A small firm builds survey aircraft to order for surveyors, mine operators and power-line inspectors. They need a heavy-lift multi-rotor camera drone with a stabilised camera mount. It must carry a full-frame camera over rough sites and take other payloads in the mount's place, swapped by hand. Two people bring it by van and set it up on damp grass or grit. Once packs and payload are off, it must fold without tools.

The camera weighs up to 1.2 kg with its lens, is about 130 mm wide and has a 1/4-20 tripod thread. A person on the ground must be able to stop all rotors even if the autopilot has failed.

The complete aircraft, without camera, should sell for about 30,000 euros, so parts and labour may cost 12,000. The maker has machining, printing and assembly benches, and regional suppliers for sheet work, castings, mouldings, composites, springs, electronics and finishing.

| Need | Target or limit |
|---|---|
| Volume | 60 a year |
| Take-off mass, full payload | under 25 kg, the legal class limit |
| Payload, camera mount included | 4.5 kg, pulling down with 110 N in gusts |
| Hover with survey camera | 30 min, a sixth of the energy left |
| Width over turning rotors | 2.4 m at most |
| Camera mount above ground, any position | 200 mm at least |
| Camera aim | 150° each side of the nose, level to straight down, 30° roll each way |
| View in flight | no landing gear in the picture from 30° below the horizon downward |
| One motor lost | controlled landing with full payload |
| Hard landing | 400 N on one foot |
| Lifting by either end | 200 N |
| Air temperature | −10 to 40 °C |

**Design reasoning**

**Six rotors inside 2.4 m**

Losing a motor rules out four rotors. Eight would survive it, but with 610 mm propellers and 140 mm between discs they need 2.57 m, plus two more arms and drives. Six on a 1,500 mm circle measure 2,110 mm over the discs.

With the survey camera the aircraft weighs 19.6 kg by a piece-by-piece estimate, and full payload brings that to about 21.4 kg, or 210 N. Six rotors at 75 N give 450 N, just over twice the weight. With one motor dead and its opposite idling, four carry 53 N each. At 2 N m for 75 N that takes 1.4 N m, exactly the motor's continuous rating. The motors are bought direct-drive outrunners, 130 rpm/V on 44.4 V, without gears.

Two 22.2 V, 30 Ah packs hold 1,332 Wh. I reckon with 2.2 kW of hover power at 18 kg; it grows with the mass to the power of 1.5, which makes 2.5 kW at 19.6 kg. Five sixths of the energy, 1,110 Wh, then last only 27 minutes.

**Aluminium where carbon is usual**

Carbon tubes and plates would save mass, but the 25 kg limit leaves room and the cost aim does not. The arms are 7075 tube, 32 mm across with a 1 mm wall, sawn and drilled in a jig. The 75 N thrust lifts a side arm's tip about 4 mm over its 511 mm free length. The frame plates are routed phenolic laminate. It also insulates, which suits a closed bottom plate under a 44 V power board in grit and spray.

**Arms that thrust cannot fold**

Arms could swing sideways, but then a latch would have to hold them against the motors' torque and side gusts. These fold downward about a pivot 15 mm below the tube's axis, so thrust and landing both press the arm's tongue against a solid web in the clevis. A sprung plunger only stops the arm from dropping; its hole has 0.2 mm of play, so the thrust passes it by.

In flight I allow 110 N at the tip, which is 63 N m on a side arm. Landing is worse: 400 N acts 232 mm outboard of the pivot, or 93 N m. The stop's pad lies 17 mm above the pivot at its middle and takes 5.5 kN, or 22 MPa on 14 x 18 mm. At the socket's mouth the tube sees 67 N m and 92 MPa; in flight its 12 mm lead hole triples 64 MPa to about 190 MPa.

**Legs that leave the picture**

Fixed skids would stand in the picture. Instead, a leg swings up 72° under each arm. The arms stand 638 mm above the ground and the camera axis 388 mm. At 40° of roll the tilt motor's drum hangs 135 mm below that axis, leaving 253 mm.

A servo at the hip would have to hold 400 N x 180 mm = 72 N m, against its 3.5 N m peak. So the servo turns a 54 mm crank, and a 48.5 mm link joins the crank to the leg. With the leg down, the knee lies 4 mm past centre on a stop pin, and a spring holds it there. The landing then runs as 1.6 kN straight into the crank's own bushed bearing and passes the servo by. Lifting a 0.25 kg leg takes about 0.6 N m at the crank, against 1.2 N m rated.

The leg is two laser-cut 7075 sides, 4 mm thick and deepest at the link's stud. The landing stresses them to about 140 MPa there and nearer 200 MPa beside the long slots. With power off, a hand pulls the knee back over centre by a red knob.

**Keeping rotor shake out of the camera**

In hover the rotors turn at about 3,400 rpm, or 57 Hz. Eight silicone mounts of 14 N/mm carry the payload plate. A 2.7 kg gimbal with camera bounces on them at 32 Hz, and 4.5 kg at 25 Hz, both below the rotors. With the camera, 1 / ((57/32)² - 1), or about half of the shake, still passes; if test pictures blur, softer mounts must go in. A 110 N gust load stretches the mounts 1 mm. Two posts catch the plate after 2 mm and hold it if the rubber tears.

Belts or gears would add play, so the three axes use hollow-shaft direct-drive motors of 0.6 N m. The camera slides sideways on its cradle to balance the roll axis, where 10 mm of error at 1.2 kg would cost 0.12 N m. Two small weights trim the tilt axis. Pan and tilt can spin freely without power, so their leads pass through slip rings. Roll only twists its lead. The arms are milled troughs closed by bonded lids, with the lead inside. A tapered spigot, one key and two thumb screws make the quick release, and its connector mates by itself.

**Lifting by the ends**

The front handle, screwed only to the laminate deck, would pull on its two screws with 200 N x 184 mm / 9 mm = 4 kN. Two aluminium spars under the deck therefore run from handle to handle. With 200 N on the front grip, each spar takes 100 N x 164 mm = 16.4 N m at the deck's edge, or 61 MPa across its slotted section.

**Sixty aircraft, 360 arms**

Sixty aircraft a year do not pay for moulds or dies. Clevises, arm roots, saddles and motor mounts are milled from 6061. Flat metal pieces are laser-cut, with fitting holes reamed afterwards in jigs. Posts, pins and housing caps are turned. The arm covers are printed standing on their closed ends, so their walls need no support. The hood is vacuum-formed over one raised tool, which asks for drafted walls and a flange.

**Power, leads and the stop line**

One board feeds six speed controllers, each through its own fuse. The button behind the hood, or the radio's own output, pulls a line low that gates off all throttle signals without the autopilot. Pulling either pack plug also cuts the supply.

Leads cross each fold in a free bow beside the pivot. The phase leads run inside the tube to plugs that draw out through the motor housing. Its cap is held by an O-ring, which follows plastic and metal as they shrink differently in the cold.

**Building and servicing it**

Clevises, power board and payload mount go on the bottom plate first. Each arm is built complete in a jig, then pinned and plugged in. The top plate, deck, mast and hood close the frame. The gimbal, packs and propellers come last. Four screws free the hood, and it lifts off between the posts of the accessory plate once that plate is removed.

**Check against the brief**

- Volume: not shown; no process needs a costly tool, but the bench hours for 360 arms a year have to be worked out.
- Mass: under 25 kg by estimate only, about 21.4 kg with full payload, or 22.7 kg with the larger packs that hover needs; to be weighed.
- Payload: 4.5 kg is met on thrust, and a straight pull of 110 N uses 1 mm of the mounts' 2 mm. Sideways swing on the soft mounts is to be tested. Two thumb screws swap it by hand.
- Hover: missed by estimate, 27 minutes; to be tested. Packs of about 38 Ah and 3.15 kg each must go in. They fit the trays, as cells of about 2 kg a litre fill 1.6 of the present case's 2.5 litres. Five sixths of them, 1,406 Wh, lasts 30.7 minutes at 2.75 kW, so little to spare that hover power has to be measured before their size is fixed. They add 1.3 kg, so full payload makes 22.7 kg and a lost motor asks 1.5 N m of the four that carry on, over their continuous 1.4 N m but under the 2.2 N m peak.
- Width: met, 2.11 m.
- Ground clearance: met, 253 mm.
- Aim: met, 170° each side, 30° up to straight down, 40° of roll each way.
- View: met; the raised legs stay about 180 mm above the camera's axis, and with the lens 30° down the level picture ends 11° below the horizon.
- Motor loss: thrust is enough, but the fold's pivots must first be thickened, as the landing's sums show; control of heading is to be tested, and so is how long four motors stand the 1.5 N m that the larger packs ask.
- Landing: missed by sum at the fold's pivot; to be tested once that is thicker. The stainless stud between link and leg is one tight spot: 1.55 kN at 3.2 mm bends its 6 mm shank to about 240 MPa, around the yield stress of soft bar. The hip's 6 mm shoulder screw, which the strut loads off centre, is another. Stud and knee pin are therefore turned from age-hardened 17-4 PH, which yields near 1,000 MPa; the bending of the hip screw, and of the pins' 4 mm and 3 mm necks beside their threads, has to be worked out. The fold's 6 mm pivot fails by sum: 2.7 kN a side at 6.8 mm bends it to about 870 MPa, and 110 N in flight to 590 MPa, far over soft stainless. A thicker one must be drawn, with bushes and cheeks to suit.
- Lifting: to be tested at 200 N, once the bending of each spar's thin rail, where the deck's edge crosses a slot, is worked out. With full payload the aircraft weighs 210 N, or 223 N with the larger packs, which make it 205 N even with the survey camera, so the payload, camera included, comes off first.
- Folding without tools: missed. No step needs a tool, but a second person must hold the airframe while legs and arms are folded. A stand must take over that load, lest the frame drop on the other's hands, and its shape has to be worked out: its feet have to clear the arms as they come down, and it has to be taller than the legs, which hold the pivots 623 mm up while a side arm's blade hangs 880 mm below its own.
- Independent stop: to be tested; the layout provides it.
- Temperature: to be tested. Cold cells give less, so how warm the packs must start at −10 °C has to be worked out.
- Cost: not costed; parts and labour have to be priced against the 12,000 euros before release. Aluminium and laminate instead of carbon, printed covers and one forming tool serve it.

Two other weak spots stay open. The feet have no rubber toe or damper, so only the legs' bending softens a landing; unless a drop test stays within 400 N, a damper must be added. The motors are vented and unsealed, so their housings drain instead of keeping water out; sealed bearings and vent screens must be specified against spray and grit.

The model that follows has neither the larger packs, nor the thicker fold pivots, nor the stand for folding. That holds up its release, and so do the sums still open above.

design.py (build123d, millimetres) builds the pieces and their assembly, and ends with product, the parts list, where each made piece names the folder of its shop programs. Its other words: bodies: what moves as one, the first standing still; joins: how the copies of a body hold; joints: a tree, each at 0 in the pose drawn; stops: copies that meet at the end of a range; loops: pins that close a linkage; springs: their two ends; cables: drawn only; order: each copy with the way it comes from, and how far; show: about six seconds of the product at work; yearly: how many are made in a year; spec: the ratings, loads, sizes and flows of such a product; drives: what moves each axis; tools: tool points with their payload; balances: it walks, flies, swims or balances. Part 1 of 4:

FILE: design.py
"""Heavy-lift survey hexacopter: six folding arms, six servo-raised legs, two packs and a three-axis camera gimbal."""

from collections import namedtuple
from functools import cache
from math import acos, atan2, cos, degrees, dist, hypot, pi, radians, sin, sqrt, tan

from build123d import *


PX, NX, PY, NY, UP, DOWN = (1, 0, 0), (-1, 0, 0), (0, 1, 0), (0, -1, 0), (0, 0, 1), (0, 0, -1)
SIDES = (1, -1)
CORNERS = [(1, 1), (-1, 1), (-1, -1), (1, -1)]
SIX = range(6)

# A hole: its mouth, the way in, its size, and how it is finished (drill, ream, tap, or a blind tap)
Bore = namedtuple("Bore", "at along d depth kind", defaults=("drill",))
PITCH = {3: 0.5, 4: 0.7, 5: 0.8, 6: 1.0, 6.35: 1.27, 8: 0.75}
CLEAR = {3: 3.4, 4: 4.5, 5: 5.5}
LEAD_IN = 0.3
RUN_OUT = 3  # pitches of drilled hole under a blind thread
RELIEF, SHORT_RELIEF = 1.5, 1.1
SHOULDER_THREAD = 8  # the M5 end of every shoulder screw
PRESS, DOWEL_PRESS = 0.03, 0.02

# ---- Layout: the nose is +Y. Each arm has its own axes: x outward from the fold, z = 0 on the tube's centre line
SPAN = 1500
ARM_Z = 638
HEADING = (-6, 57, 123, 186, 237, 303)
SIDE_REACH, CORNER_REACH = 575, 545
SIDE_ARMS, CORNER_ARMS = (0, 3), (1, 2, 4, 5)
STRUT_SIDE = (-1, 1, -1, 1, 1, -1)
WIRE_SIDE = (-1, -1, 1, 1, -1, 1)
BLADE_ANGLE = (52, 120, 84, 175, 83, 72)

# ---- Fold
PLATE_T, PLATE_GAP = 3, 48
FOLD_Z, PIVOT_D, PIVOT_GRIP = -15, 6, 25  # low-head shoulder screw 6 x 25, M5
FOLD_RANGE = 90
STOP_X, WEB_T, FLANGE_T, CLEVIS_R = -9, 7, 5.5, 5.5
CHEEK_T, CHEEK_R = 4.5, 9
CLEVIS_SCREWS, CLEVIS_POST, CLEVIS_NOSE = [(-23, 7), (-23, -7)], (-44, 0), 5
LOCK_X, LOCK_KNOB_D, LOCK_KNOB_H, LOCK_BODY_H = 2, 11, 6, 9
LOCK_D, LOCK_STROKE, LOCK_THREAD = 5, 5, 8  # miniature indexing plunger M8 x 0.75
LOCK_PLAY = 0.2  # the pin enters with the arm on its stop, and takes none of the thrust
TONGUE_W, TONGUE_X, FLARE_X, FLARE_R = 14, 10, 20, 8.5
LUG_R, TONGUE_PAD, RAMP_X, HEEL_X = 8.5, (-7, 11), -4, 4
TONGUE_EYE, ROOT_POCKET, ROOT_DRAIN = 14, (22, 6), 10
BUSH_D, BUSH_L, BUSH_FLANGE_D, BUSH_FLANGE_T = 8, 6.5, 11, 0.9

# ---- Arm
TUBE_D, TUBE_X = 32, 22
TUBE_WALL = 1
SOCKET_D, SOCKET_BORE, SOCKET_X = 36, 32.3, 64
DOWEL_D, DOWEL_IN = 4, 22  # from each end of the tube
GROMMET_X, GROMMET_D = 152, 12
SADDLE_X, SADDLE_T, SADDLE_W, SADDLE_SCREW_Z = (67.5, 135), 6, 31, (-24, -31)
SADDLE_TOP, SADDLE_SEAT, SADDLE_SHOULDER, SADDLE_LOW, SADDLE_NOTCH = 22, 16, -19, -35, 9
BRACKET_T, BRACKET_LOW, BRACKET_KNEE, HIP_R = 2, -43, 92, 9
CROWN_BASE, CROWN_TOP, CROWN_H = 34, 22, 5  # over the horn bearing's seat, inside the cover
ESC_X, ESC_L, ESC_W, ESC_H, ESC_FLOOR, ESC_FIN, ESC_EAR = 52, 77, 30, 16, 3, 4, 10
COVER_T, COVER_SCREW_Z, COVER_SWEEP = 1.3, -14.5, (8, 60)
# Cover sections: place along the arm, width over the shoulders, height above the tube's centre, shoulder radius
COVER_ROWS = [(36, 39, 36, 17), (38, 39, 36, 17), (44, 42, 39, 17), (62, 47, 42, 17), (135, 47, 42, 17), (140, 45, 41, 17), (143, 41, 38.5, 16)]
RIB_X, RIB_W, RIB_H = (47, 56), 5, 1.2
COVER_VENT_X, COVER_VENT, COVER_VENT_PITCH, COVER_NOTCH = 121, (22, 2.4), 5, (12, 34)

# ---- Motor and propeller
MOUNT_D, MOUNT_TOP, MOUNT_T, MOUNT_NECK, MOUNT_SEAT = 72, 18, 3.5, 63, 23
HOUSING_D, HOUSING_BORE, PHASE_X, PHASE_D, PHASE_WAY = 44, 40, 13, 10, 26
VENT_D, VENT_CIRCLE, VENT_ANGLES = 10, 57, range(-120, 121, 30)
MOTOR_D, MOTOR_H, MOTOR_SHAFT, MOTOR_CIRCLE, BELL_CIRCLE = 72, 36, 8, 30, 23
STATOR_D, STATOR_H, STATOR_Z, SLOTS, POLES, BEARING_Z = 62, 15, 10, 24, 28, (2, 22)
HUB_D, HUB_W, HUB_T, CAP_T = 44, 22, 3.3, 3
PROP_D, BLADE_X, BLADE_T, BLADE_ROOT_R, BLADE_SHANK = 610, 29, 7, 9, 12
BLADE_BOLT, BLADE_STOP = 6, 11  # low-head shoulder screw 6 x 16, M5
THRUST_T, WAVE_D, WAVE_T, WAVE_ROOM = 1, 12.4, 0.3, 0.7  # the spring washer is 1.4 high when free
# Blade sections: radius, chord, twist, thickness
BLADE_ROWS = [(BLADE_X + BLADE_SHANK, 16, 0, 6), (57, 26, 13, 5.5), (79, 41, 19, 5), (105, 48, 17, 4.5), (150, 45, 12, 4),
              (200, 38, 9, 3), (250, 29, 7, 2.5), (285, 20, 6, 2), (PROP_D / 2, 8, 6, 1)]

# ---- Leg and its folding strut
LEG_X, LEG_Z, LEG_ANGLE = 52, -57, 72
LEG_GAP, LEG_T, LEG_SLOT, LEG_BRIDGE, LEG_WEB = 21, 4, 6, 16, 6
LEG_HEAD, LEG_W, LEG_TIP = 16, 19, 12  # its depth at the hip, the stud and the foot
LEG_HUB_D, STUD_RUNG_D, RUNG_THREAD = 12, 9, 8.5
STUD_S, RUNG_S, FOOT_S, RUNG_D = 72, (162, 295), (383, 423), 7
FOOT_TOP, FOOT_W, FOOT_DEPTH, FOOT_END, FOOT_CHISEL, FOOT_LAND = 377, 27, 10, 7, 14, 2
FOOT_JOG, FOOT_JOG_S = 6, (431, 451)
FOOT_WALL, FOOT_FLOOR, FOOT_R = 3, 1.3, 4.5
SERVO_X, SERVO_Z = 113, -31  # its shaft
SERVO_L, SERVO_W, SERVO_OFFSET, SERVO_HOLES = 40, 20, 10, (48, 10)  # low-profile standard servo case
SERVO_LUG_T, SERVO_LUG_HOLE, SERVO_TOP, SERVO_UNDER, SERVO_COLLAR = 2.5, 4.2, 7, 19, 0.5
SPLINE_D, SPLINE_ROOT, SPLINE_TEETH, SPLINE_L = 5.9, 5.4, 25, 4  # 25-tooth servo spline
BRIDGE_L, BRIDGE_T, BRIDGE_BOSS = 56, 4, 17
SHAFT_D, SHAFT_BUSH_D, SHAFT_BUSH_L, SHAFT_PLAY = 12, 14, 8, 0.06  # ISO 3547 bush 12 x 14 x 8
CRANK_L, LINK_L, STRUT_W, STRUT_T, STRUT_GAP = 54, 48.5, 11, 4, 0.5
CRANK_T = 6  # the link thrusts beside it, and bends it sideways
STRUT_PIN, PIN_SEAT, STOP_BACK, STOP_D = 9, 6, 13, 4
KNEE_THREAD, STUD_D = 8, 5
SPRING_D, SPRING_WIRE, SPRING_COILS, SPRING_FREE = 10, 1.2, 31, 53  # its free length is taken inside the hooks
ANCHOR_AT, ANCHOR_D = (64, -44), 6
ANCHOR_GROOVE_D, STUD_GROOVE_D, HOOK_GROOVE_W = 4.5, 7, 1.5
KNOB_D, KNOB_L, KNOB_WAIST = 16, 15, 9

# ---- Centre frame
FRAME_SPACERS, TRAY_SPACERS, POST_D = [(0, 125), (0, -125)], [(110, -40), (-110, -40)], 9
FRAME_FRONT, FRAME_WAIST, FRAME_REAR, FRAME_TIP = (30, 182), [(70, 130), (70, 102)], [(120, -50), (64, -84), (64, -128)], 14
BAY_H, DECK_T = 58, 4
SPINE_W, DECK_NOSE, DECK_TAIL, TAIL_W = 124, 165, -224, 96
PACK_L, PACK_W, PACK_H, PACK_X, PACK_TAPER = 270, 112, 84, 117, (26, 16)
PAD_L, PAD_W, PAD_T, PAD_Y = 100, 14, 5, (-109, 0, 109)
STRAP_W, STRAP_T = 25, 1.2
PACK_STOP_W, PACK_STOP_H, PACK_STOP_FLOOR = 12, 12, 3
LIP_L, LIP_W, LIP_T, LIP_PITCH, LIP_PAD_T = 50, 25, 2, 34, 3
BAIL_W, BAIL_OUT, BAIL_Z, BAIL_D = 72, 9, 52, 4
INLET_X, INLET_W, INLET_H, INLET_L, INLET_PITCH = 82, 30, 15, 22, 14
PACK_LEAD_D, TAG_W, TAG_AT, BALANCE_AT = 6.5, 32, (-96, -214), (-118, -184)
HOOD_L, HOOD_W, HOOD_T, HOOD_COVE, HOOD_EDGE = 284, 118, 2, 36, 4.5
# Hood sections: height, width, length, corner radius
HOOD_ROWS = [(0, 113, 278, 20), (30, 109, 270, 21), (55, 104, 254, 23), (72, 92, 228, 25), (81, 72, 196, 24), (84, 48, 164, 19)]
GUARD_W, GUARD_L, GUARD_POSTS, GUARD_H = 122, 196, (54, 90), 96
GUARD_RIM, GUARD_RIB, GUARD_BOSS, GUARD_EYE, GUARD_SCREWS = 15, 9, 38, 16, 15
HANDLE_Y, HANDLE_X, GRIP_Y, GRIP_D, GRIP_L = 256, 34, 329, 17, 130
GRIP_VENTS, GRIP_VENT_D, GRIP_VENT_PITCH = 8, 4, 12
LOOP_T, LOOP_H, LOOP_BASE, LOOP_FLARE, LOOP_R = 5, 18, 51, 60, 5
SPAR_T, SPAR_H, SPAR_SLOT, SPAR_BAYS = 8, 15, 7, 5
EYE_T, EYE_D = 5, 22
HANDLE_TUBE_D, HANDLE_TUBE_WALL, HANDLE_SEAT = 18, 1.5, 3
NOSE_W, NOSE_Y, NOSE_L, BLOCK_H = 92, 145, 18, 22
NOSE_NOTCH, NOSE_FLOOR, NOSE_SCREW_X = 45, 4, 13
TEE_Y, TEE_W, TEE_BAR, TEE_STEM, TEE_WALL, TEE_END = -175, 42, 18, 20, 3, 12
MAST_Y, MAST_RISE, MAST_LEAN, MAST_L, MAST_W, MAST_TIP, MAST_T, MAST_KNOB = -210, 26, 15, 298, 38, 30, 6, 20
MAST_FOOT_W, MAST_FOOT_L, MAST_FOOT_T, MAST_LUG_T = 46, 28, 5, 7
GNSS_D, GNSS_H, GNSS_SCREW_X, SEAT_D, SEAT_T, SEAT_H = 92, 20, 20, 56, 4, 26

# ---- Electronics
BOARD_W, BOARD_L, BOARD_T, BOARD_LIFT, BOARD_R = 104, 190, 2, 6, 5
BOARD_SCREWS = [(0, 88), (0, -88), (46, 50), (-46, 50), (46, -58), (-46, -58)]
ARM_SOCKETS = [(39, 28, 0), (36, 82, 90), (-36, 82, 90), (-39, 28, 180), (-36, -82, 270), (36, -82, 270)]
XT60_PITCH, XT60_HOLE, XT60_LEGS, XT60_SLOT = 7.2, 2.7, (6, 6.75), (1.7, 0.6)  # XT60PW: two pins and two anchor legs
THROTTLE_PADS = [(44, 12), (20, 89), (-20, 89), (-44, 12), (-20, -89), (20, -89)]
SERVO_PADS = [(43, 2), (18, 79), (-18, 79), (-43, 2), (-18, -80), (18, -80)]
PACK_PADS, PACK_PAD_HOLE = [(-27, -58), (-9, -58), (9, -58), (27, -58)], 5
COMPUTER_PAD, GIMBAL_PAD, ALTIMETER_PAD, RADIO_PAD, GNSS_PAD, BUTTON_PAD = (34, -28), (-38, -28), (0, 78), (36, -42), (-4, -80), (5, -80)
LOOM_PADS, LOOM_POLES = [(-21, -35), (-6, -35), (20, -35), (7, -35)], (8, 7, 6, 5)  # JST-GH: throttles, legs, supply, CAN
LEAD_WINDOW, LEAD_WINDOW_Y = (100, 62), -52
COMPUTER, COMPUTER_Y = (96, 80, 34), 60
AUTOPILOT, AUTOPILOT_Y = (46, 94, 16), 24
# Its JST-GH ports: x, distance from its middle, poles. The four looms come first, then computer and radio
AUTOPILOT_PORTS = [(*at, poles) for at, poles in zip([(-14, 38), (0, 38), (14, 38), (14, 27), (-14, 27), (0, 27)], (*LOOM_POLES, 4, 3))]
RADIO, RADIO_Y = (70, 44, 18), -84
LOOM_SLOT, LOOM_SLOT_Y = (56, 16), -42
BUTTON_Y, BUTTON_D, AERIALS = -156, 12, [(92, -12), (-92, -12)]
ALTIMETER_Y, ALTIMETER_WAY = 176, (0, 169)  # its beam passes ahead of all that pans
PILOT, PILOT_Y, PILOT_WAY = (40, 18, 21), 170, (0, 143)  # it looks out under the front handle
GIMBAL_WAY, GIMBAL_WAY_D, MAST_WAY, WAY_D = (-66, -30), 18, (0, -180), 10
MAST_LEAD_D, MAST_TIES = 3, (60, 140)

# ---- Gimbal: roll and tilt meet at the camera's height
CAMERA_Z, CAMERA_X, CAMERA_DROP, TRIPOD_Y = ARM_Z - 250, 55, 38, -12
PAN_Y = -35  # the pan axis runs through the centre of mass of all that pans
ISOLATOR_D, ISOLATOR_H, ISOLATOR_X, ISOLATOR_ROWS, PAYLOAD_T = 15, 15, 36, (38, 58), 4
ISOLATOR_WAIST = 8  # soft enough for the gimbal to bounce well below the rotors' speed
CATCH_Y, CATCH_D, CATCH_HOLE, CATCH_DROP, CATCH_WASHER_D, CATCH_WASHER_T = 43, 8, 13, 2, 20, 1.5
RELEASE_D, RELEASE_BORE, RELEASE_H, RELEASE_CIRCLE = 62, 44, 20, 53
SPIGOT_BORE, SPIGOT_WAY, SPIGOT_H, SPIGOT_T, DOG_D, DOG_Z = 36, WAY_D, 18, 5, 4, 7
SPIGOT_TAPER, KEY_D, KEY_L, KEY_Z, KEY_FLARE = (0.5, 6), 5, 12, 6, (3, 5)
CONTACT_W, CONTACT_L, CONTACT_SCREWS, CONTACT_EAR, CONTACT_BODY, CONTACT_JOINT = 13, 32, 25, 4, 18, 11
GIMBAL_D, GIMBAL_L, GIMBAL_SQUARE, GIMBAL_BORE = 58, 36, 20, 10
SLIP_D, SLIP_L, SLIP_HUB_D, SLIP_HUB_L, SLIP_SEAT = 8.5, 22, 4, 6, 4  # twelve-way capsule slip ring
COUPLING_BORE, COUPLING_L = 3.5, 5
BAR_T, BAR_W, BAR_WALL, BAR_EDGE, BAR_END = 16, 30, 2, 3, 16
LID_T, LID_SCREW, TROUGH_END, LID_WAY = 1.5, 34, 38, 46  # from each end of an arm
ROLL_BACK, ROLL_SIDE, ROLL_CORNER = 124, 160, 36
YAW_KNEE, YAW_SHOULDER = 40, 75
CRADLE_T, CRADLE_W, CRADLE_R = 6, 40, 9
WING_L, WING_W, TRIM_Y, TRIM_D, TRIM_NECK, TRIM_L = 78, 26, -55, 15, (5.5, 9.5), 21
END_CAP_H, END_CAP_WALL, END_CAP_SCREW, END_CAP_BOSS = 30, 2, 22, 12.5
SHELL_D, SHELL_WALL, SHELL_BACK, SHELL_FRONT, SHELL_PLAY, DOME_H = 63, 1.5, 27, 24, 0.25, 5
# The tilt housing's neck: distance from the motor's axis, outer and inner face from the motor's back, top, bottom, upper and lower edge radius
NECK_ROWS = [(6, -26.5, 21, 30, 30, 4, 4), (19, -26, 17, 27, 27.5, 6, 6), (32, -23, 8, 22.5, 23.5, 7, 6),
             (45, -19.5, 3, 19, 20.5, 6.5, 4), (58, -17.9, 1.8, 17.1, 18.6, 5, 2.5), (72, -17.5, 1.5, 16.5, 18, 4.5, 2)]


def polar(radius, angle):
    return radius * cos(radians(angle)), radius * sin(radians(angle))


def spot(frame, *point):
    """A point of a frame, in the product's coordinates."""
    return (frame * Pos(*point)).position


def way(frame, direction):
    return spot(frame, *direction) - frame.position


def facing(at, direction):
    return Plane(at, z_dir=direction).location


def upright(y, thickness):
    """Stands a flat piece up in the XZ plane, with its middle at y."""
    return Pos(0, y + thickness / 2, 0) * Rot(90, 0, 0)


def through(points, d, thickness, kind="drill"):
    return [Bore((x, y, thickness), DOWN, d, thickness, kind) for x, y in points]


def square(circle):
    return [polar(circle / 2, angle) for angle in (45, 135, 225, 315)]


# ---- Heights and places that follow from the sizes
BOTTOM_Z, TOP_Z = ARM_Z - PLATE_GAP / 2 - PLATE_T, ARM_Z + PLATE_GAP / 2
BOARD_Z = BOTTOM_Z + PLATE_T + BOARD_LIFT
DECK_Z = TOP_Z + PLATE_T + BAY_H
DECK_TOP = DECK_Z + DECK_T
PACK_Z, HANDLE_Z, GUARD_Z = DECK_TOP + PAD_T, DECK_TOP + BLOCK_H / 2, DECK_TOP + GUARD_H
PAYLOAD_Z = BOTTOM_Z - ISOLATOR_H - PAYLOAD_T
SPIGOT_Z = PAYLOAD_Z - RELEASE_H - SPIGOT_T
YAW_TOP = SPIGOT_Z - GIMBAL_L - CAMERA_Z
YAW_BACK = ROLL_BACK + GIMBAL_L + BAR_T
CRADLE_X = -ROLL_SIDE + BAR_T + GIMBAL_L
PACK_STOP_Y = -(PACK_L + PACK_STOP_W) / 2
REACH = [SIDE_REACH if k in SIDE_ARMS else CORNER_REACH for k in SIX]
TIPS = [Pos(*polar(SPAN / 2, 60 * k), ARM_Z) * Rot(0, 0, HEADING[k]) for k in SIX]
ARMS = [TIPS[k] * Pos(-REACH[k], 0, 0) for k in SIX]
MOTORS = [tip * Pos(0, 0, MOUNT_TOP) for tip in TIPS]
BELLS = [MOTORS[k] * Rot(0, 0, BLADE_ANGLE[k] - HEADING[k]) for k in SIX]
HUBS = [bell * Pos(0, 0, MOTOR_H) for bell in BELLS]
LEGS = [arm * Pos(LEG_X, 0, LEG_Z) * Rot(0, LEG_ANGLE, 0) for arm in ARMS]
FOOT_FACE = FOOT_DEPTH / 2 - FOOT_JOG
FOOT_HEEL = FOOT_FACE - FOOT_END
FOOT_TIP = (ARM_Z + LEG_Z + FOOT_HEEL * cos(radians(LEG_ANGLE))) / sin(radians(LEG_ANGLE))
BRACKET_Y = SADDLE_W / 2 + BRACKET_T
SPLINE_Z = SERVO_TOP + SERVO_COLLAR
BRIDGE_FACE, BRIDGE_H = SPLINE_Z + BRIDGE_T, SPLINE_Z + SHAFT_BUSH_L
SERVO_Y, SHAFT_L = SADDLE_W / 2 - BRIDGE_FACE, SHAFT_BUSH_L + STRUT_GAP
HUB_H = HUB_T + WAVE_ROOM + BLADE_T + 2 * THRUST_T
BLADE_FOLD = round(degrees(acos(-BLADE_STOP / hypot(BLADE_SHANK, BLADE_ROOT_R)) - atan2(BLADE_ROOT_R, BLADE_SHANK)))
CRANK_Y = SERVO_Y + SPLINE_Z + SHAFT_L + CRANK_T / 2
LINK_Y = CRANK_Y - (CRANK_T + STRUT_T) / 2 - STRUT_GAP


def strut(leg_angle):
    """Crank angle, knee and link angle for a leg so far below its arm."""
    dx, dz = polar(STUD_S, -leg_angle)
    stud = (LEG_X + dx, LEG_Z + dz)
    apart = dist(stud, (SERVO_X, SERVO_Z))
    crank = degrees(atan2(stud[1] - SERVO_Z, stud[0] - SERVO_X))
    bend = degrees(acos((CRANK_L**2 + apart**2 - LINK_L**2) / (2 * CRANK_L * apart)))
    crank += -bend if leg_angle == LEG_ANGLE else bend  # with the leg down, the knee lies past centre on its stop
    dx, dz = polar(CRANK_L, crank)
    knee = (SERVO_X + dx, SERVO_Z + dz)
    return crank, knee, degrees(atan2(stud[1] - knee[1], stud[0] - knee[0]))


CRANK_DOWN, KNEE, LINK_DOWN = strut(LEG_ANGLE)
CRANK_SWING = int(strut(0)[0] - CRANK_DOWN)
CRANKS = [arm * Pos(SERVO_X, 0, SERVO_Z) * Rot(0, -CRANK_DOWN, 0) for arm in ARMS]
LINKS = [arm * Pos(KNEE[0], 0, KNEE[1]) * Rot(0, -LINK_DOWN, 0) for arm in ARMS]
KNEE_STOP = tuple(spot(Rot(0, 0, CRANK_DOWN - LINK_DOWN), -STOP_BACK, (STRUT_W + STOP_D) / 2, 0))[:2]
MAST = Pos(0, MAST_Y, DECK_TOP + MAST_RISE) * Rot(MAST_LEAN, 0, 0)
SEAT = Pos(spot(MAST, 0, 0, MAST_L))
GIMBAL = Pos(0, 0, CAMERA_Z)
PAN_MOTOR = Pos(0, PAN_Y, SPIGOT_Z) * Rot(180, 0, 0)
ROLL_MOTOR = GIMBAL * Plane((0, BAR_T - YAW_BACK, 0), x_dir=UP, z_dir=PY).location
TILT_MOTOR = GIMBAL * Plane((BAR_T - ROLL_SIDE, 0, 0), x_dir=NY, z_dir=PX).location
GIMBAL_MOTORS = [PAN_MOTOR, ROLL_MOTOR, TILT_MOTOR]
SLIP_RINGS = [motor * Pos(0, 0, -SLIP_SEAT) for motor in (PAN_MOTOR, TILT_MOTOR)]


def plan(k, x, y):
    return tuple(spot(ARMS[k], x, y, 0))[:2]


# ---- Holes
CLEVIS_POINTS = [plan(k, *p) for k in SIX for p in CLEVIS_SCREWS]
POST_POINTS = [plan(k, *CLEVIS_POST) for k in SIX] + TRAY_SPACERS
ISOLATOR_POINTS = [(i * ISOLATOR_X, PAN_Y + j * y) for y in ISOLATOR_ROWS for i, j in CORNERS]
CATCH_POINTS = [(0, PAN_Y + s * CATCH_Y) for s in SIDES]
CONTACT_POINTS = [(0, s * CONTACT_SCREWS / 2) for s in SIDES]
COMPUTER_POINTS = [(i * (COMPUTER[0] / 2 - 8), COMPUTER_Y + j * (COMPUTER[1] / 2 - 8)) for i, j in CORNERS]
RADIO_POINTS = [(s * (RADIO[0] / 2 - 10), RADIO_Y) for s in SIDES]
ALTIMETER_POINTS = [(s * 12, ALTIMETER_Y) for s in SIDES]
PILOT_POINTS = [(s * 12, PILOT_Y + 5) for s in SIDES]
GUARD_POINTS = [(i * GUARD_POSTS[0], j * GUARD_POSTS[1]) for i, j in CORNERS]
GUARD_CENTRE = [(i * GUARD_SCREWS, j * GUARD_SCREWS) for i, j in CORNERS]
HOOD_POINTS = [(i * (HOOD_W / 2 - HOOD_EDGE), j * (HOOD_L / 2 - HOOD_EDGE)) for i, j in CORNERS]
LIP_POINTS = [(s * LIP_PITCH / 2, LIP_W / 2 + LIP_PAD_T) for s in SIDES]
LIPS = [Pos(s * PACK_X, PACK_L / 2 + LIP_PAD_T + LIP_T, DECK_Z - LIP_T) * Rot(0, 0, 180) for s in SIDES]
LIP_SCREWS = [tuple(spot(lip, *p, 0))[:2] for lip in LIPS for p in LIP_POINTS]
NOSE_POINTS = [(s * NOSE_SCREW_X, NOSE_Y + NOSE_L / 2) for s in SIDES]
SPAR_POINTS = [(s * HANDLE_X, NOSE_Y - 20) for s in SIDES]
TEE_POINTS = [(0, TEE_Y - TEE_BAR / 2), (0, DECK_TAIL + 9)]
MAST_POINTS = [(s * (MAST_FOOT_W / 2 - 6), MAST_Y) for s in SIDES]
INLET_SCREWS = [INLET_X + s * 11 for s in SIDES]
STOP_SCREWS = [2 * PACK_X - x for x in INLET_SCREWS]
GIMBAL_POINTS = [(i * GIMBAL_SQUARE / 2, j * GIMBAL_SQUARE / 2) for i, j in CORNERS]
SERVO_POINTS = [(i * SERVO_HOLES[0] / 2 - SERVO_OFFSET, j * SERVO_HOLES[1] / 2) for i, j in CORNERS]
BRIDGE_POINTS = [(s * SERVO_HOLES[0] / 2 - SERVO_OFFSET, 0) for s in SIDES]
SADDLE_POINTS = [(x, z) for x in SADDLE_X for z in SADDLE_SCREW_Z]
SENSOR_POINTS = [(TRIM_Y + 3 + s * 18, 0) for s in SIDES]
SEAT_SCREWS = [MAST_L - drop for drop in (9, 20)]

FRAME_HOLES = through(CLEVIS_POINTS + POST_POINTS + FRAME_SPACERS, CLEAR[4], PLATE_T)
BOTTOM_HOLES = (FRAME_HOLES + through(ISOLATOR_POINTS + CATCH_POINTS, CLEAR[4], PLATE_T) + through(AERIALS, 6.5, PLATE_T)
                + through(BOARD_SCREWS + ALTIMETER_POINTS, CLEAR[3], PLATE_T))
TOP_HOLES = FRAME_HOLES + through(COMPUTER_POINTS + PILOT_POINTS, CLEAR[3], PLATE_T)
TAIL_POINTS = [(s * HANDLE_X, y) for s in SIDES for _, y in TEE_POINTS] + MAST_POINTS
DECK_HOLES = (through(POST_POINTS + NOSE_POINTS + SPAR_POINTS + TAIL_POINTS + GUARD_POINTS, CLEAR[4], DECK_T)
              + through(HOOD_POINTS + LIP_SCREWS, CLEAR[3], DECK_T)
              + through(RADIO_POINTS + [(s * x, PACK_STOP_Y) for s in SIDES for x in INLET_SCREWS + STOP_SCREWS], CLEAR[3], DECK_T))
GUARD_HOLES = through(GUARD_POINTS, CLEAR[4], PLATE_T) + through(GUARD_CENTRE, CLEAR[3], PLATE_T)
PAYLOAD_HOLES = (through(ISOLATOR_POINTS, CLEAR[4], PAYLOAD_T)
                 + through([(x, PAN_Y + y) for x, y in square(RELEASE_CIRCLE) + CONTACT_POINTS], CLEAR[3], PAYLOAD_T))
MAST_HOLES = (through([(0, 0)], DOWEL_D + 0.1, MAST_T) + through([(MAST_KNOB, 0)], CLEAR[4], MAST_T)
              + through([(s, 0) for s in SEAT_SCREWS], CLEAR[3], MAST_T))
CLEVIS_HOLES = [Bore((0, PIVOT_GRIP / 2, FOLD_Z), NY, PIVOT_D, PIVOT_GRIP, "ream"),
                Bore((LOCK_X, 0, PLATE_GAP / 2), DOWN, LOCK_THREAD, FLANGE_T, "tap"),
                *[Bore((x, y, s * PLATE_GAP / 2), (0, 0, -s), 4, FLANGE_T + LEAD_IN, "tap") for s in SIDES for x, y in [*CLEVIS_SCREWS, CLEVIS_POST]]]
ROOT_HOLES = [Bore((0, TONGUE_W / 2, FOLD_Z), NY, BUSH_D, TONGUE_W, "ream"),
              Bore((LOCK_X, 0, SOCKET_D / 2), DOWN, LOCK_D + LOCK_PLAY, (SOCKET_D - TONGUE_EYE) / 2 + 1),
              Bore((LOCK_X, TONGUE_W / 2 + 1, 0), NY, TONGUE_EYE, TONGUE_W + 2),
              Bore((TUBE_X - ROOT_POCKET[1], 0, 0), NX, ROOT_DRAIN, TUBE_X - ROOT_POCKET[1] - LOCK_X),
              Bore((TUBE_X + DOWEL_IN, SOCKET_D / 2, 0), NY, DOWEL_D - DOWEL_PRESS, SOCKET_D, "ream")]
SADDLE_HOLES = [*[Bore((s * SADDLE_W / 2, z, SADDLE_T / 2), (-s, 0, 0), 3, 7, "blind") for s in SIDES for z in SADDLE_SCREW_Z],
                *[Bore((s * SOCKET_D / 2, COVER_SCREW_Z, SADDLE_T / 2), (-s, 0, 0), 3, 5.5, "blind") for s in SIDES],
                Bore((0, SADDLE_TOP, SADDLE_T / 2), NY, 3, SADDLE_TOP - TUBE_D / 2 + 0.5, "tap"),
                Bore((SOCKET_D / 2, 0, SADDLE_T / 2), NX, DOWEL_D - DOWEL_PRESS, SOCKET_D, "ream")]
MOUNT_HOLES = [*[Bore((x, y, MOUNT_TOP), DOWN, CLEAR[4], MOUNT_T) for x, y in square(MOTOR_CIRCLE)],
               *[Bore((*polar(VENT_CIRCLE / 2, a), MOUNT_TOP), DOWN, VENT_D, MOUNT_T) for a in VENT_ANGLES],
               Bore((PHASE_X, 0, MOUNT_TOP), DOWN, PHASE_D, MOUNT_T),
               Bore((-MOUNT_SEAT - DOWEL_IN, SOCKET_D / 2, 0), NY, DOWEL_D - DOWEL_PRESS, SOCKET_D, "ream")]
BLADE_POINTS = [(s * BLADE_X, 0) for s in SIDES]
HUB_WINDOWS, HUB_WINDOW_D = [(s * BELL_CIRCLE / 2, 0) for s in SIDES], 9
HUB_HOLES = (through(square(BELL_CIRCLE), CLEAR[3], HUB_H) + through([(0, 0)], MOTOR_SHAFT, HUB_H, "ream")
             + through(BLADE_POINTS, BLADE_BOLT, HUB_T, "ream") + through(HUB_WINDOWS, HUB_WINDOW_D, HUB_H))
CAP_HOLES = through(BLADE_POINTS, BLADE_BOLT, CAP_T, "ream")
HIP_HOLES = through([(LEG_X, LEG_Z)], PIVOT_D, BRACKET_T, "ream")
LEG_HOLES = through([(0, 0)], BUSH_D, LEG_T, "ream") + through([(STUD_S, 0)], PIN_SEAT, LEG_T, "ream")
CRANK_HOLES = [Bore((0, 0, -SHAFT_L), UP, SPLINE_ROOT, SHAFT_L + CRANK_T), Bore((CRANK_L, 0, 0), UP, PIN_SEAT, CRANK_T, "ream")]
LINK_HOLES = through([(0, 0), (LINK_L, 0)], STRUT_PIN, STRUT_T, "ream") + through([KNEE_STOP], STOP_D - DOWEL_PRESS, STRUT_T, "ream")
NOSE_HOLES = [*[Bore((s * HANDLE_X, NOSE_Y + NOSE_L - HANDLE_SEAT, BLOCK_H / 2), NY, 5, NOSE_L - HANDLE_SEAT, "tap") for s in SIDES],
              *through(NOSE_POINTS, CLEAR[4], NOSE_FLOOR)]
TEE_HOLES = through(TEE_POINTS, CLEAR[4], TEE_WALL) + [Bore((0, -HANDLE_Y, BLOCK_H / 2), PY, 5, TEE_END + 1, "tap")]
KNOB_RISE, KNOB_BACK = polar(MAST_KNOB, MAST_LEAN)
MAST_FOOT_HOLES = [Bore((MAST_T / 2, MAST_Y, MAST_RISE), PX, DOWEL_D - DOWEL_PRESS, MAST_LUG_T, "ream"),
                   Bore((MAST_T / 2, MAST_Y - KNOB_BACK, MAST_RISE + KNOB_RISE), PX, 4, MAST_LUG_T, "tap"),
                   *through(MAST_POINTS, CLEAR[4], MAST_FOOT_T)]
RELEASE_HOLES = [*[Bore((x, y, RELEASE_H), DOWN, 3, 9, "blind") for x, y in square(RELEASE_CIRCLE)],
                 *[Bore((s * RELEASE_D / 2, 0, DOG_Z), (-s, 0, 0), 6, (RELEASE_D - RELEASE_BORE) / 2 + 0.5, "tap") for s in SIDES],
                 Bore((0, -RELEASE_D / 2, KEY_Z), PY, KEY_D - DOWEL_PRESS, (RELEASE_D - RELEASE_BORE) / 2 + 0.5, "ream")]
SPIGOT_HOLES = [*[Bore((x, y, 0), UP, CLEAR[3], SPIGOT_T) for x, y in GIMBAL_POINTS],
                *[Bore((s * RELEASE_BORE / 2, 0, SPIGOT_T + DOG_Z), (-s, 0, 0), DOG_D + 0.1, 5) for s in SIDES],
                *[Bore((x, y, 0), UP, 3, SPIGOT_T, "tap") for x, y in CONTACT_POINTS]]


def motor_holes(frame, depth):
    """Four screws and the cable way at a gimbal motor's face; they run along the frame's z."""
    return [Bore(tuple(spot(frame, x, y, 0)), tuple(way(frame, UP)), d, depth)
            for (x, y), d in [*((p, CLEAR[3]) for p in GIMBAL_POINTS), ((0, 0), GIMBAL_BORE)]]


def tube_dowels(reach):
    return TUBE_X + DOWEL_IN, reach - MOUNT_SEAT - DOWEL_IN, *SADDLE_X


def tube_holes(reach):
    return [Bore((GROMMET_X, 0, TUBE_D / 2), DOWN, GROMMET_D, 5),
            *[Bore((x, TUBE_D / 2, 0), NY, DOWEL_D + 0.1, TUBE_D) for x in tube_dowels(reach)]]


YAW_HOLES = motor_holes(Pos(0, PAN_Y, YAW_TOP - BAR_T), BAR_T) + motor_holes(facing((0, -YAW_BACK, 0), PY), BAR_T)
ROLL_HOLES = motor_holes(facing((0, BAR_T - ROLL_BACK, 0), NY), BAR_T) + motor_holes(facing((-ROLL_SIDE, 0, 0), PX), BAR_T)
ROLL_WAY = Bore((-ROLL_SIDE, BAR_END - LID_WAY - 3, 0), PX, WAY_D, BAR_WALL + 1)  # the lead leaves the trough inside the tilt housing


# ---- Features that many pieces share
def rod(d, start, end, at=(0, 0, 0), along=UP, mode=Mode.ADD):
    add(Solid.make_cylinder(d / 2, end - start, Plane(at, z_dir=along).offset(start)), mode=mode)


def cone(d0, d1, start, end, at=(0, 0, 0), along=UP, mode=Mode.ADD):
    add(Solid.make_cone(d0 / 2, d1 / 2, end - start, Plane(at, z_dir=along).offset(start)), mode=mode)


def slab(width, length, start, end, at=(0, 0), r=0, plane=Plane.XY, mode=Mode.ADD):
    with BuildSketch(plane.offset(start)) as outline, Locations(at):
        RectangleRounded(width, length, r) if r else Rectangle(width, length)
    extrude(outline.sketch, end - start, dir=plane.z_dir, mode=mode)


def prism(points, start, end, r=0, plane=Plane.XY, mode=Mode.ADD):
    with BuildSketch(plane.offset(start)) as outline:
        Polygon(*points, align=None)
        if r:
            fillet(outline.vertices(), r)
    extrude(outline.sketch, end - start, dir=plane.z_dir, mode=mode)


def hexagon(across, start, end, mode=Mode.ADD):
    prism([polar(across / sqrt(3), 60 * i) for i in SIX], start, end, mode=mode)


def turned(points, mode=Mode.ADD):
    with BuildSketch(Plane.XZ) as half:
        Polygon(*points, align=None)
    revolve(half.sketch, Axis.Z, mode=mode)


def stepped(steps, z=0, edge=LEAD_IN):
    """A shaft of (diameter, length) steps along z, chamfered at both ends."""
    points = [(0, z)]
    for d, length in steps:
        points += [(d / 2, z), (d / 2, z + length)]
        z += length
    (r0, z0), (r1, z1) = points[1], points[-1]
    turned([points[0], (r0 - edge, z0), (r0, z0 + edge), *points[2:-1], (r1, z1 - edge), (r1 - edge, z1), (0, z1)])


def lead_in(d, at, along, size=LEAD_IN):
    cone(d + 2 * size, d, 0, size, at, along, Mode.SUBTRACT)


def drill(bores):
    tools = []
    for at, along, d, depth, kind in bores:
        r = d / 2
        wall = [(r + LEAD_IN, 0), (r, LEAD_IN), (r, depth)] if kind == "ream" else [(r, 0), (r, depth)]
        tip = depth
        if kind == "blind":
            core, floor = r - PITCH[d] / 2, depth + RUN_OUT * PITCH[d]
            wall, tip = wall + [(core, depth), (core, floor)], floor + 0.6 * core
        half = Face(Wire.make_polygon([(x, 0, z) for x, z in [(0, 0), *wall, (0, tip)]]))
        tools.append(facing(at, along) * Solid.revolve(half, 360, Axis.Z))
    add(tools, mode=Mode.SUBTRACT)


def frame_plate():
    tip = lambda k: [plan(k, STOP_X - 1, s * FRAME_TIP) for s in SIDES]
    half = [FRAME_FRONT, *tip(1), *FRAME_WAIST, *tip(0), *FRAME_REAR, *tip(5), (FRAME_FRONT[0], -FRAME_FRONT[1])]
    prism(half + [(-x, y) for x, y in reversed(half)], 0, PLATE_T, 5)
    for s in SIDES:
        slab(40, 70, 0, PLATE_T, (s * 92, 44), 12, mode=Mode.SUBTRACT)
    slab(44, 28, 0, PLATE_T, (0, -154), 10, mode=Mode.SUBTRACT)


def make_bottom_plate():
    """It is closed under the power board, against the grit and spray that the rotors throw up."""
    with BuildPart() as plate:
        frame_plate()
        for d, at in ((GIMBAL_WAY_D, GIMBAL_WAY), (WAY_D, ALTIMETER_WAY)):
            rod(d, 0, PLATE_T, (*at, 0), mode=Mode.SUBTRACT)
        drill(BOTTOM_HOLES)
    return plate.part


def make_top_plate():
    with BuildPart() as plate:
        frame_plate()
        slab(*LEAD_WINDOW, 0, PLATE_T, (0, LEAD_WINDOW_Y), 12, mode=Mode.SUBTRACT)
        slab(60, 90, 0, PLATE_T, (0, COMPUTER_Y - 10), 12, mode=Mode.SUBTRACT)
        rod(WAY_D, 0, PLATE_T, (*PILOT_WAY, 0), mode=Mode.SUBTRACT)
        drill(TOP_HOLES)
    return plate.part


def make_deck():
    """The spine under the hood, with a pack tray on each side."""
    edge, back = PACK_X + PACK_W / 2, PACK_STOP_Y - PACK_STOP_W / 2 - 1
    half = [(SPINE_W / 2, DECK_NOSE), (SPINE_W / 2, PACK_L / 2), (edge, PACK_L / 2), (edge, back), (SPINE_W / 2, back),
            (SPINE_W / 2, TEE_Y - TEE_BAR), (TAIL_W / 2, DECK_TAIL)]
    with BuildPart() as deck:
        prism(half + [(-x, y) for x, y in reversed(half)], 0, DECK_T, 5)
        for s in SIDES:
            for y, length in ((87, 28), (29, 42), (-19, 22), (-76, 50)):
                slab(80, length, 0, DECK_T, (s * (PACK_X + 2), y), 8, mode=Mode.SUBTRACT)
            slab(8, STRAP_W + 8, 0, DECK_T, (s * (PACK_X - PACK_W / 2 - 4), 0), 3.5, mode=Mode.SUBTRACT)
        slab(*LOOM_SLOT, 0, DECK_T, (0, LOOM_SLOT_Y), 6, mode=Mode.SUBTRACT)
        rod(BUTTON_D + 0.2, 0, DECK_T, (0, BUTTON_Y, 0), mode=Mode.SUBTRACT)
        rod(WAY_D, 0, DECK_T, (*MAST_WAY, 0), mode=Mode.SUBTRACT)
        drill(DECK_HOLES)
    return deck.part


def make_guard_plate():
    """The cross-braced accessory plate over the hood."""
    x, y = GUARD_W / 2 - GUARD_RIM, GUARD_L / 2 - GUARD_RIM
    with BuildPart() as guard:
        slab(GUARD_W, GUARD_L, 0, PLATE_T, r=7)
        with BuildSketch() as windows:
            Rectangle(2 * x, 2 * y)
            for s in SIDES:
                Rectangle(2 * GUARD_L, GUARD_RIB, rotation=s * 45, mode=Mode.SUBTRACT)
            Rectangle(GUARD_BOSS, GUARD_BOSS, mode=Mode.SUBTRACT)
            offset(amount=-8)
            offset(amount=8)
            Circle(GUARD_EYE / 2)
        extrude(windows.sketch, PLATE_T, dir=UP, mode=Mode.SUBTRACT)
        drill(GUARD_HOLES)
    return guard.part


def end_threads(length, d=4, depth=10):
    return [Bore((0, 0, 0), UP, d, depth, "blind"), Bore((0, 0, length), DOWN, d, depth, "blind")]


SPACER_HOLES, GUARD_POST_HOLES, GRIP_HOLES = end_threads(PLATE_GAP), end_threads(GUARD_H), end_threads(GRIP_L, 5, 14)
RUNG_HOLES, STUD_RUNG_HOLES = end_threads(LEG_GAP, 4, RUNG_THREAD), end_threads(LEG_GAP, STUD_D, RUNG_THREAD)  # the tap holes meet in the middle
ANCHOR_HOLES = end_threads(SADDLE_W, 3, 7)
POST_STUD = 10
POST_HOLES = [end_threads(BAY_H)[1], Bore((POST_D / 2, 0, BAY_H / 2), NX, 3, POST_D)]  # the cross hole takes a tommy bar


def pillar(d, length, bores):
    with BuildPart() as piece:
        stepped([(d, length)])
        drill(bores)
    return piece.part


@cache
def ring(d, bore, length):
    with BuildPart() as piece:
        rod(d, 0, length)
        rod(bore, 0, length, mode=Mode.SUBTRACT)
    return piece.part


def make_frame_spacer():
    return pillar(POST_D, PLATE_GAP, SPACER_HOLES)


def make_guard_post():
    return pillar(POST_D, GUARD_H, GUARD_POST_HOLES)


def make_deck_post():
    with BuildPart() as post:
        stepped([(4, POST_STUD - RELIEF), (3, RELIEF), (POST_D, BAY_H)], -POST_STUD, 0.5)
        drill(POST_HOLES)
    return post.part


SLEEVE_HOLES = through([(0, 0)], CLEAR[3], BOARD_LIFT)


def make_board_sleeve():
    return pillar(7, BOARD_LIFT, SLEEVE_HOLES)


def socket_pins(k):
    x, y, angle = ARM_SOCKETS[k]
    return [(x + dx, y + dy) for dx, dy in (polar(s * XT60_PITCH / 2, angle + 90) for s in SIDES)]


def make_power_board():
    with BuildPart() as board:
        slab(BOARD_W, BOARD_L, 0, BOARD_T, r=BOARD_R)
        drill(through(BOARD_SCREWS, 3.2, BOARD_T) + through(PACK_PADS, PACK_PAD_HOLE, BOARD_T))
        drill(through([p for k in SIX for p in socket_pins(k)], XT60_HOLE, BOARD_T))
        with BuildSketch(), Locations([Pos(x, y) * Rot(0, 0, angle) for x, y, angle in ARM_SOCKETS]):
            with Locations([(XT60_LEGS[0], s * XT60_LEGS[1]) for s in SIDES]):
                SlotOverall(*XT60_SLOT)
        extrude(amount=BOARD_T, mode=Mode.SUBTRACT)
    return board.part


@cache
def hood_body(wall):
    """The hood's crowned form, or the room inside it; it is scalloped round the four posts."""
    with BuildPart() as form:
        for z, width, length, r in HOOD_ROWS:
            crown = (z / HOOD_ROWS[-1][0]) ** 4
            inset = wall * sqrt(1 - crown**2)
            with BuildSketch(Plane.XY.offset(z - wall * crown)):
                RectangleRounded(width - 2 * inset, length - 2 * inset, r - inset)
        loft()
        for i, j in CORNERS:
            centre = (i * (GUARD_POSTS[0] - POST_D / 2 - 2 + HOOD_COVE), j * GUARD_POSTS[1], 0)
            cone(2 * (HOOD_COVE + wall), 2 * (HOOD_COVE + wall + 6), 0, GUARD_H, centre, mode=Mode.SUBTRACT)
    return form.part


HOOD_HOLES = through(HOOD_POINTS, CLEAR[3], HOOD_T) + through(GUARD_POINTS, POST_D + 3, HOOD_T)


def make_hood():
    """Four screws of its own hold it, and it lifts off between the posts."""
    with BuildPart() as hood:
        add(hood_body(0))
        slab(HOOD_W, HOOD_L, 0, HOOD_T)
        add(hood_body(HOOD_T), mode=Mode.SUBTRACT)
        drill(HOOD_HOLES)
    return hood.part


def make_pack_pad():
    with BuildPart() as pad:
        slab(PAD_L, PAD_W, 0, PAD_T, r=4)
    return pad.part


def make_autopilot_pad():
    with BuildPart() as pad:
        slab(AUTOPILOT[0] - 4, AUTOPILOT[1] - 4, 0, PAD_T, r=4)
    return pad.part


def make_pack_stop():
    with BuildPart() as stop:
        slab(PACK_W - 8, PACK_STOP_W, 0, PACK_STOP_H, r=3)
        chamfer(stop.edges().group_by(Axis.Z)[-1], 1)
        for x in INLET_SCREWS + STOP_SCREWS:
            rod(CLEAR[3], 0, PACK_STOP_FLOOR, (x - PACK_X, 0, 0), mode=Mode.SUBTRACT)
            rod(6.6, PACK_STOP_FLOOR, PACK_STOP_H, (x - PACK_X, 0, 0), mode=Mode.SUBTRACT)
    return stop.part


LIP_HOLES = through(LIP_POINTS, CLEAR[3], LIP_T)


def make_pack_lip():
    """An angle under the tray, which stands up before the pack's nose and stops it from sliding forward."""
    with BuildPart() as lip:
        prism([(0, 0), (LIP_W, 0), (LIP_W, LIP_T), (LIP_T, LIP_T), (LIP_T, LIP_W), (0, LIP_W)], -LIP_L / 2, LIP_L / 2, plane=Plane.YZ)
        drill(LIP_HOLES)
    return lip.part

def make_lip_pad():
    low = LIP_T + DECK_T + PAD_T
    with BuildPart() as pad:
        slab(LIP_L, LIP_W - low, 0, LIP_PAD_T, (0, (LIP_W + low) / 2), 2)
    return pad.part


# ---- Handles and mast
SPAR_NOSE, SPAR_TAIL, EYE_DROP = HANDLE_Y - EYE_T, DECK_TAIL + 1, HANDLE_Z - DECK_Z + SPAR_H / 2
SPAR_HOLES = [*[Bore((y, 0, SPAR_T / 2), NY, 4, 10, "blind") for _, y in [*TEE_POINTS, SPAR_POINTS[0]]],
              Bore((SPAR_NOSE, -SPAR_H / 2, SPAR_T / 2), NX, 4, 12, "blind")]


def make_spar():
    """Runs under the deck from handle to handle, and takes their bending; x runs toward the nose."""
    screw = SPAR_POINTS[0][1]
    with BuildPart() as spar:
        with BuildSketch():
            with Locations(((SPAR_NOSE + SPAR_TAIL) / 2, -SPAR_H / 2)):
                RectangleRounded(SPAR_NOSE - SPAR_TAIL, SPAR_H, 2)
            for start, end, bays in ((TEE_POINTS[0][1] + 6, screw - 6, SPAR_BAYS), (screw + 6, SPAR_NOSE - 16, 2)):
                bay = (end - start) / bays
                with Locations(((start + end) / 2, -SPAR_H / 2)), GridLocations(bay, 0, bays, 1):
                    SlotOverall(bay - 8, SPAR_SLOT, mode=Mode.SUBTRACT)
        extrude(amount=SPAR_T)
        drill(SPAR_HOLES)
    return spar.part


EYE_HOLES = through([(0, 0)], CLEAR[5], EYE_T) + through([(0, -EYE_DROP)], CLEAR[4], EYE_T)


def make_handle_eye():
    """Ties a handle tube's front end to the spar under it, so that the handle cannot prise the nose block off the deck."""
    with BuildPart() as eye:
        with BuildSketch() as outline:
            Circle(EYE_D / 2)
            SlotCenterPoint((0, -EYE_DROP / 2), (0, -EYE_DROP), SPAR_T + 4)
            fillet([v for v in outline.vertices() if -EYE_D / 2 < v.Y < -1], 6)
        extrude(amount=EYE_T)
        drill(EYE_HOLES)
    return eye.part


def make_nose_block():
    with BuildPart() as block:
        slab(NOSE_W, BLOCK_H, -NOSE_Y - NOSE_L, -NOSE_Y, (0, BLOCK_H / 2), 4, Plane.XZ)
        slab(NOSE_NOTCH, 2 * BLOCK_H, -NOSE_Y - NOSE_L, -NOSE_Y, (0, NOSE_FLOOR + BLOCK_H), 5.5, Plane.XZ, Mode.SUBTRACT)
        for s in SIDES:
            mouth = (s * HANDLE_X, NOSE_Y + NOSE_L, BLOCK_H / 2)
            rod(HANDLE_TUBE_D + 0.3, 0, HANDLE_SEAT, mouth, NY, Mode.SUBTRACT)
        drill(NOSE_HOLES)
    return block.part


HANDLE_TUBE_L = SPAR_NOSE - NOSE_Y - NOSE_L + HANDLE_SEAT


def make_handle_tube():
    with BuildPart() as tube:
        rod(HANDLE_TUBE_D, 0, HANDLE_TUBE_L)
        rod(HANDLE_TUBE_D - 2 * HANDLE_TUBE_WALL, 0, HANDLE_TUBE_L, mode=Mode.SUBTRACT)
    return tube.part


def make_tail_bracket():
    def tee(inset, end):
        half = [(TEE_W / 2 - inset, TEE_Y - inset), (TEE_W / 2 - inset, TEE_Y - TEE_BAR + inset),
                (TEE_STEM / 2 - inset, TEE_Y - TEE_BAR + inset), (TEE_STEM / 2 - inset, end - HANDLE_Y)]
        return half + [(-x, y) for x, y in reversed(half)]

    with BuildPart() as bracket:
        prism(tee(0, 0), 0, BLOCK_H)
        fillet([e for e in bracket.edges().filter_by(Axis.Z) if e.center().Y > -HANDLE_Y + 1], 4.5)
        prism(tee(TEE_WALL, TEE_END), TEE_WALL, BLOCK_H, 4.5, mode=Mode.SUBTRACT)
        drill(TEE_HOLES)
    return bracket.part


LOOP_KINK = (GRIP_L / 2 + LOOP_T - LOOP_BASE) * tan(radians(LOOP_FLARE))
LOOP_L = GRIP_Y - HANDLE_Y


def make_handle_loop():
    """A bent strip; y = 0 is the face that is screwed to the aircraft."""
    def side(inset):
        x, slip = GRIP_L / 2 + LOOP_T - inset, inset * tan(radians(45 - LOOP_FLARE / 2))
        half = [(LOOP_BASE - inset * tan(radians(LOOP_FLARE / 2)), inset), (x, LOOP_KINK + slip), (x, LOOP_L)]
        return [(-x, y) for x, y in reversed(half)] + half

    with BuildPart() as loop:
        with BuildSketch():
            with BuildLine():
                FilletPolyline(*side(0), radius=LOOP_R + LOOP_T)
                FilletPolyline(*side(LOOP_T), radius=LOOP_R)
                for end in (0, -1):
                    Line(side(0)[end], side(LOOP_T)[end])
            make_face()
        extrude(amount=LOOP_H / 2, both=True)
        for s in SIDES:
            rod(LOOP_H, 0, LOOP_T, (s * GRIP_L / 2, LOOP_L, 0), (s, 0, 0))
            drill([Bore((s * GRIP_L / 2, LOOP_L, 0), (s, 0, 0), CLEAR[5], LOOP_T), Bore((s * HANDLE_X, 0, 0), PY, CLEAR[5], LOOP_T)])
    return loop.part


GRIP_CROSS_HOLES = [Bore((GRIP_D / 2, 0, GRIP_L / 2 + (i - (GRIP_VENTS - 1) / 2) * GRIP_VENT_PITCH), NX, GRIP_VENT_D, GRIP_D) for i in range(GRIP_VENTS)]


def make_handle_grip():
    return pillar(GRIP_D, GRIP_L, GRIP_HOLES + GRIP_CROSS_HOLES)


def make_mast_foot():
    with BuildPart() as foot:
        slab(MAST_FOOT_W, MAST_FOOT_L, 0, MAST_FOOT_T, (0, MAST_Y), 4)
        slab(MAST_LUG_T, MAST_FOOT_L, 0, MAST_RISE + MAST_KNOB + 8, ((MAST_T + MAST_LUG_T) / 2, MAST_Y))
        drill(MAST_FOOT_HOLES)
    return foot.part


def make_mast():
    """A fin that leans aft; x runs up it from its dowel, and its top is cut level."""
    skew = MAST_TIP / 2 * tan(radians(MAST_LEAN))
    with BuildPart() as mast:
        half = [(-12, MAST_W / 2), (MAST_L / 2, MAST_W / 2), (MAST_L - 2 * SEAT_H, MAST_TIP / 2)]
        prism([*half, (MAST_L - skew, MAST_TIP / 2), (MAST_L + skew, -MAST_TIP / 2), *[(x, -y) for x, y in reversed(half)]], 0, MAST_T, 4)
        drill(MAST_HOLES)
    return mast.part


SEAT_W = MAST_T + 8
SEAT_HOLES = [Bore(tuple(spot(Rot(MAST_LEAN, 0, 0), SEAT_W / 2, 0, s - MAST_L)), NX, CLEAR[3], SEAT_W) for s in SEAT_SCREWS]


def make_antenna_seat():
    def sleeve(width):
        half, lean = width / 2 / cos(radians(MAST_LEAN)), SEAT_H * tan(radians(MAST_LEAN))
        return [(-half, 0), (half, 0), (half + lean, -SEAT_H), (lean - half, -SEAT_H)]

    with BuildPart() as seat:
        stepped([(SEAT_D, SEAT_T)], edge=0.5)
        prism(sleeve(MAST_TIP + 7), -SEAT_W / 2, SEAT_W / 2, plane=Plane.YZ)
        prism(sleeve(MAST_TIP + 0.6), -MAST_T / 2 - 0.15, MAST_T / 2 + 0.15, plane=Plane.YZ, mode=Mode.SUBTRACT)
        drill(SEAT_HOLES + through([(s * GNSS_SCREW_X, 0) for s in SIDES], CLEAR[3], SEAT_T))
    return seat.part


# ---- Fold and arm
def make_clevis():
    """Two flanges between the frame's plates, a web that stops the arm, two cheeks for the pivot and a roof for the plunger."""
    back, half, top = CLEVIS_POST[0] - CLEVIS_NOSE, PIVOT_GRIP / 2, PLATE_GAP / 2
    roof, cheek = top - FLANGE_T, FOLD_Z + CHEEK_R
    with BuildPart() as clevis:
        side = [(CHEEK_R, half), (CLEVIS_SCREWS[0][0] - 2, half), (back, CLEVIS_NOSE)]
        prism(side + [(x, -y) for x, y in reversed(side)], -top, top, CLEVIS_NOSE)
        slab(PLATE_GAP, 2 * roof, -half, half, (STOP_X - WEB_T - top, 0), CLEVIS_R, Plane.XZ, Mode.SUBTRACT)
        slab(PLATE_GAP, roof - cheek, -half, half, (STOP_X + top, (roof + cheek) / 2), CLEVIS_R, Plane.XZ, Mode.SUBTRACT)
        slab(PLATE_GAP, PIVOT_GRIP, -top, cheek, (top, 0), mode=Mode.SUBTRACT)
        rod(2 * CHEEK_R, -half, half, (0, 0, FOLD_Z), PY)
        slab(PLATE_GAP, PIVOT_GRIP - 2 * CHEEK_T, -top, 0, (STOP_X + top, 0), mode=Mode.SUBTRACT)
        drill(CLEVIS_HOLES)
    return clevis.part


SOCKET_LEAD = 0.5


def make_arm_root():
    """Thrust presses the tongue's pad on the clevis's web; folded, its heel lies there.
    As the arm is raised, the ramp over the pad lifts the plunger, which then snaps into its hole."""
    heel, top = FOLD_Z + STOP_X, SOCKET_D / 2
    with BuildPart() as root:
        with BuildSketch(Plane.XZ):
            with BuildLine():
                Polyline((0, FOLD_Z - LUG_R), (HEEL_X, heel), (TONGUE_X, heel), (TONGUE_X, top), (0, top), (RAMP_X, top - LEAD_IN),
                         *[(STOP_X, z) for z in reversed(TONGUE_PAD)], (-LUG_R, FOLD_Z))
                CenterArc((0, FOLD_Z), LUG_R, 180, 90)
            make_face()
        extrude(amount=top, both=True)
        rod(SOCKET_D, TONGUE_X, SOCKET_X, along=PX)
        with BuildSketch() as flanks:
            wide = 2 * top - TONGUE_W / 2
            Polygon((2 * STOP_X, TONGUE_W / 2), (TONGUE_X, TONGUE_W / 2), (2 * FLARE_X - TONGUE_X, wide), (2 * STOP_X, wide), align=None)
            fillet(flanks.vertices().sort_by_distance((TONGUE_X, 0))[0], FLARE_R)
            mirror(about=Plane.XZ)
        extrude(amount=PLATE_GAP, both=True, mode=Mode.SUBTRACT)
        rod(SOCKET_BORE, TUBE_X, SOCKET_X, along=PX, mode=Mode.SUBTRACT)
        rod(ROOT_POCKET[0], TUBE_X - ROOT_POCKET[1], TUBE_X, along=PX, mode=Mode.SUBTRACT)
        lead_in(SOCKET_BORE, (SOCKET_X, 0, 0), NX, SOCKET_LEAD)
        for bore in ROOT_HOLES:
            drill([bore])
    return root.part


BUSH_HOLES = [Bore((0, 0, BUSH_L), DOWN, PIVOT_D + PRESS, BUSH_L + BUSH_FLANGE_T, "ream")]  # pressing closes the bore again


def make_fold_bush():
    with BuildPart() as bush:
        stepped([(BUSH_FLANGE_D, BUSH_FLANGE_T), (BUSH_D + PRESS, BUSH_L)], -BUSH_FLANGE_T)
        drill(BUSH_HOLES)
    return bush.part


def arm_tube(reach):
    with BuildPart() as tube:
        rod(TUBE_D, TUBE_X, reach - MOUNT_SEAT, along=PX)
        rod(TUBE_D - 2 * TUBE_WALL, TUBE_X, reach - MOUNT_SEAT, along=PX, mode=Mode.SUBTRACT)
        drill(tube_holes(reach))
    return tube.part


def make_side_tube():
    return arm_tube(SIDE_REACH)


def make_corner_tube():
    return arm_tube(CORNER_REACH)


def make_saddle():
    """A ring on the tube, with a seat for the speed controller above, and a tongue between the bracket plates below."""
    r, half = SOCKET_D / 2, SADDLE_W / 2
    with BuildPart() as saddle:
        with BuildSketch():
            side = [(half, SADDLE_LOW), (half, SADDLE_SHOULDER), (r, SADDLE_SHOULDER + 2), (r, 0), polar(r, 45), (SADDLE_SEAT / 2, SADDLE_TOP)]
            Polygon(*side, *[(-x, y) for x, y in reversed(side)], align=None)
            Circle(r)
            Circle(SOCKET_BORE / 2, mode=Mode.SUBTRACT)
            SlotCenterPoint((0, SADDLE_LOW), (0, SADDLE_SCREW_Z[0]), SADDLE_NOTCH, mode=Mode.SUBTRACT)  # the servo's lead passes here
        extrude(amount=SADDLE_T)
        lead_in(SOCKET_BORE, (0, 0, SADDLE_T), DOWN, SOCKET_LEAD)
        drill(SADDLE_HOLES)
    return saddle.part
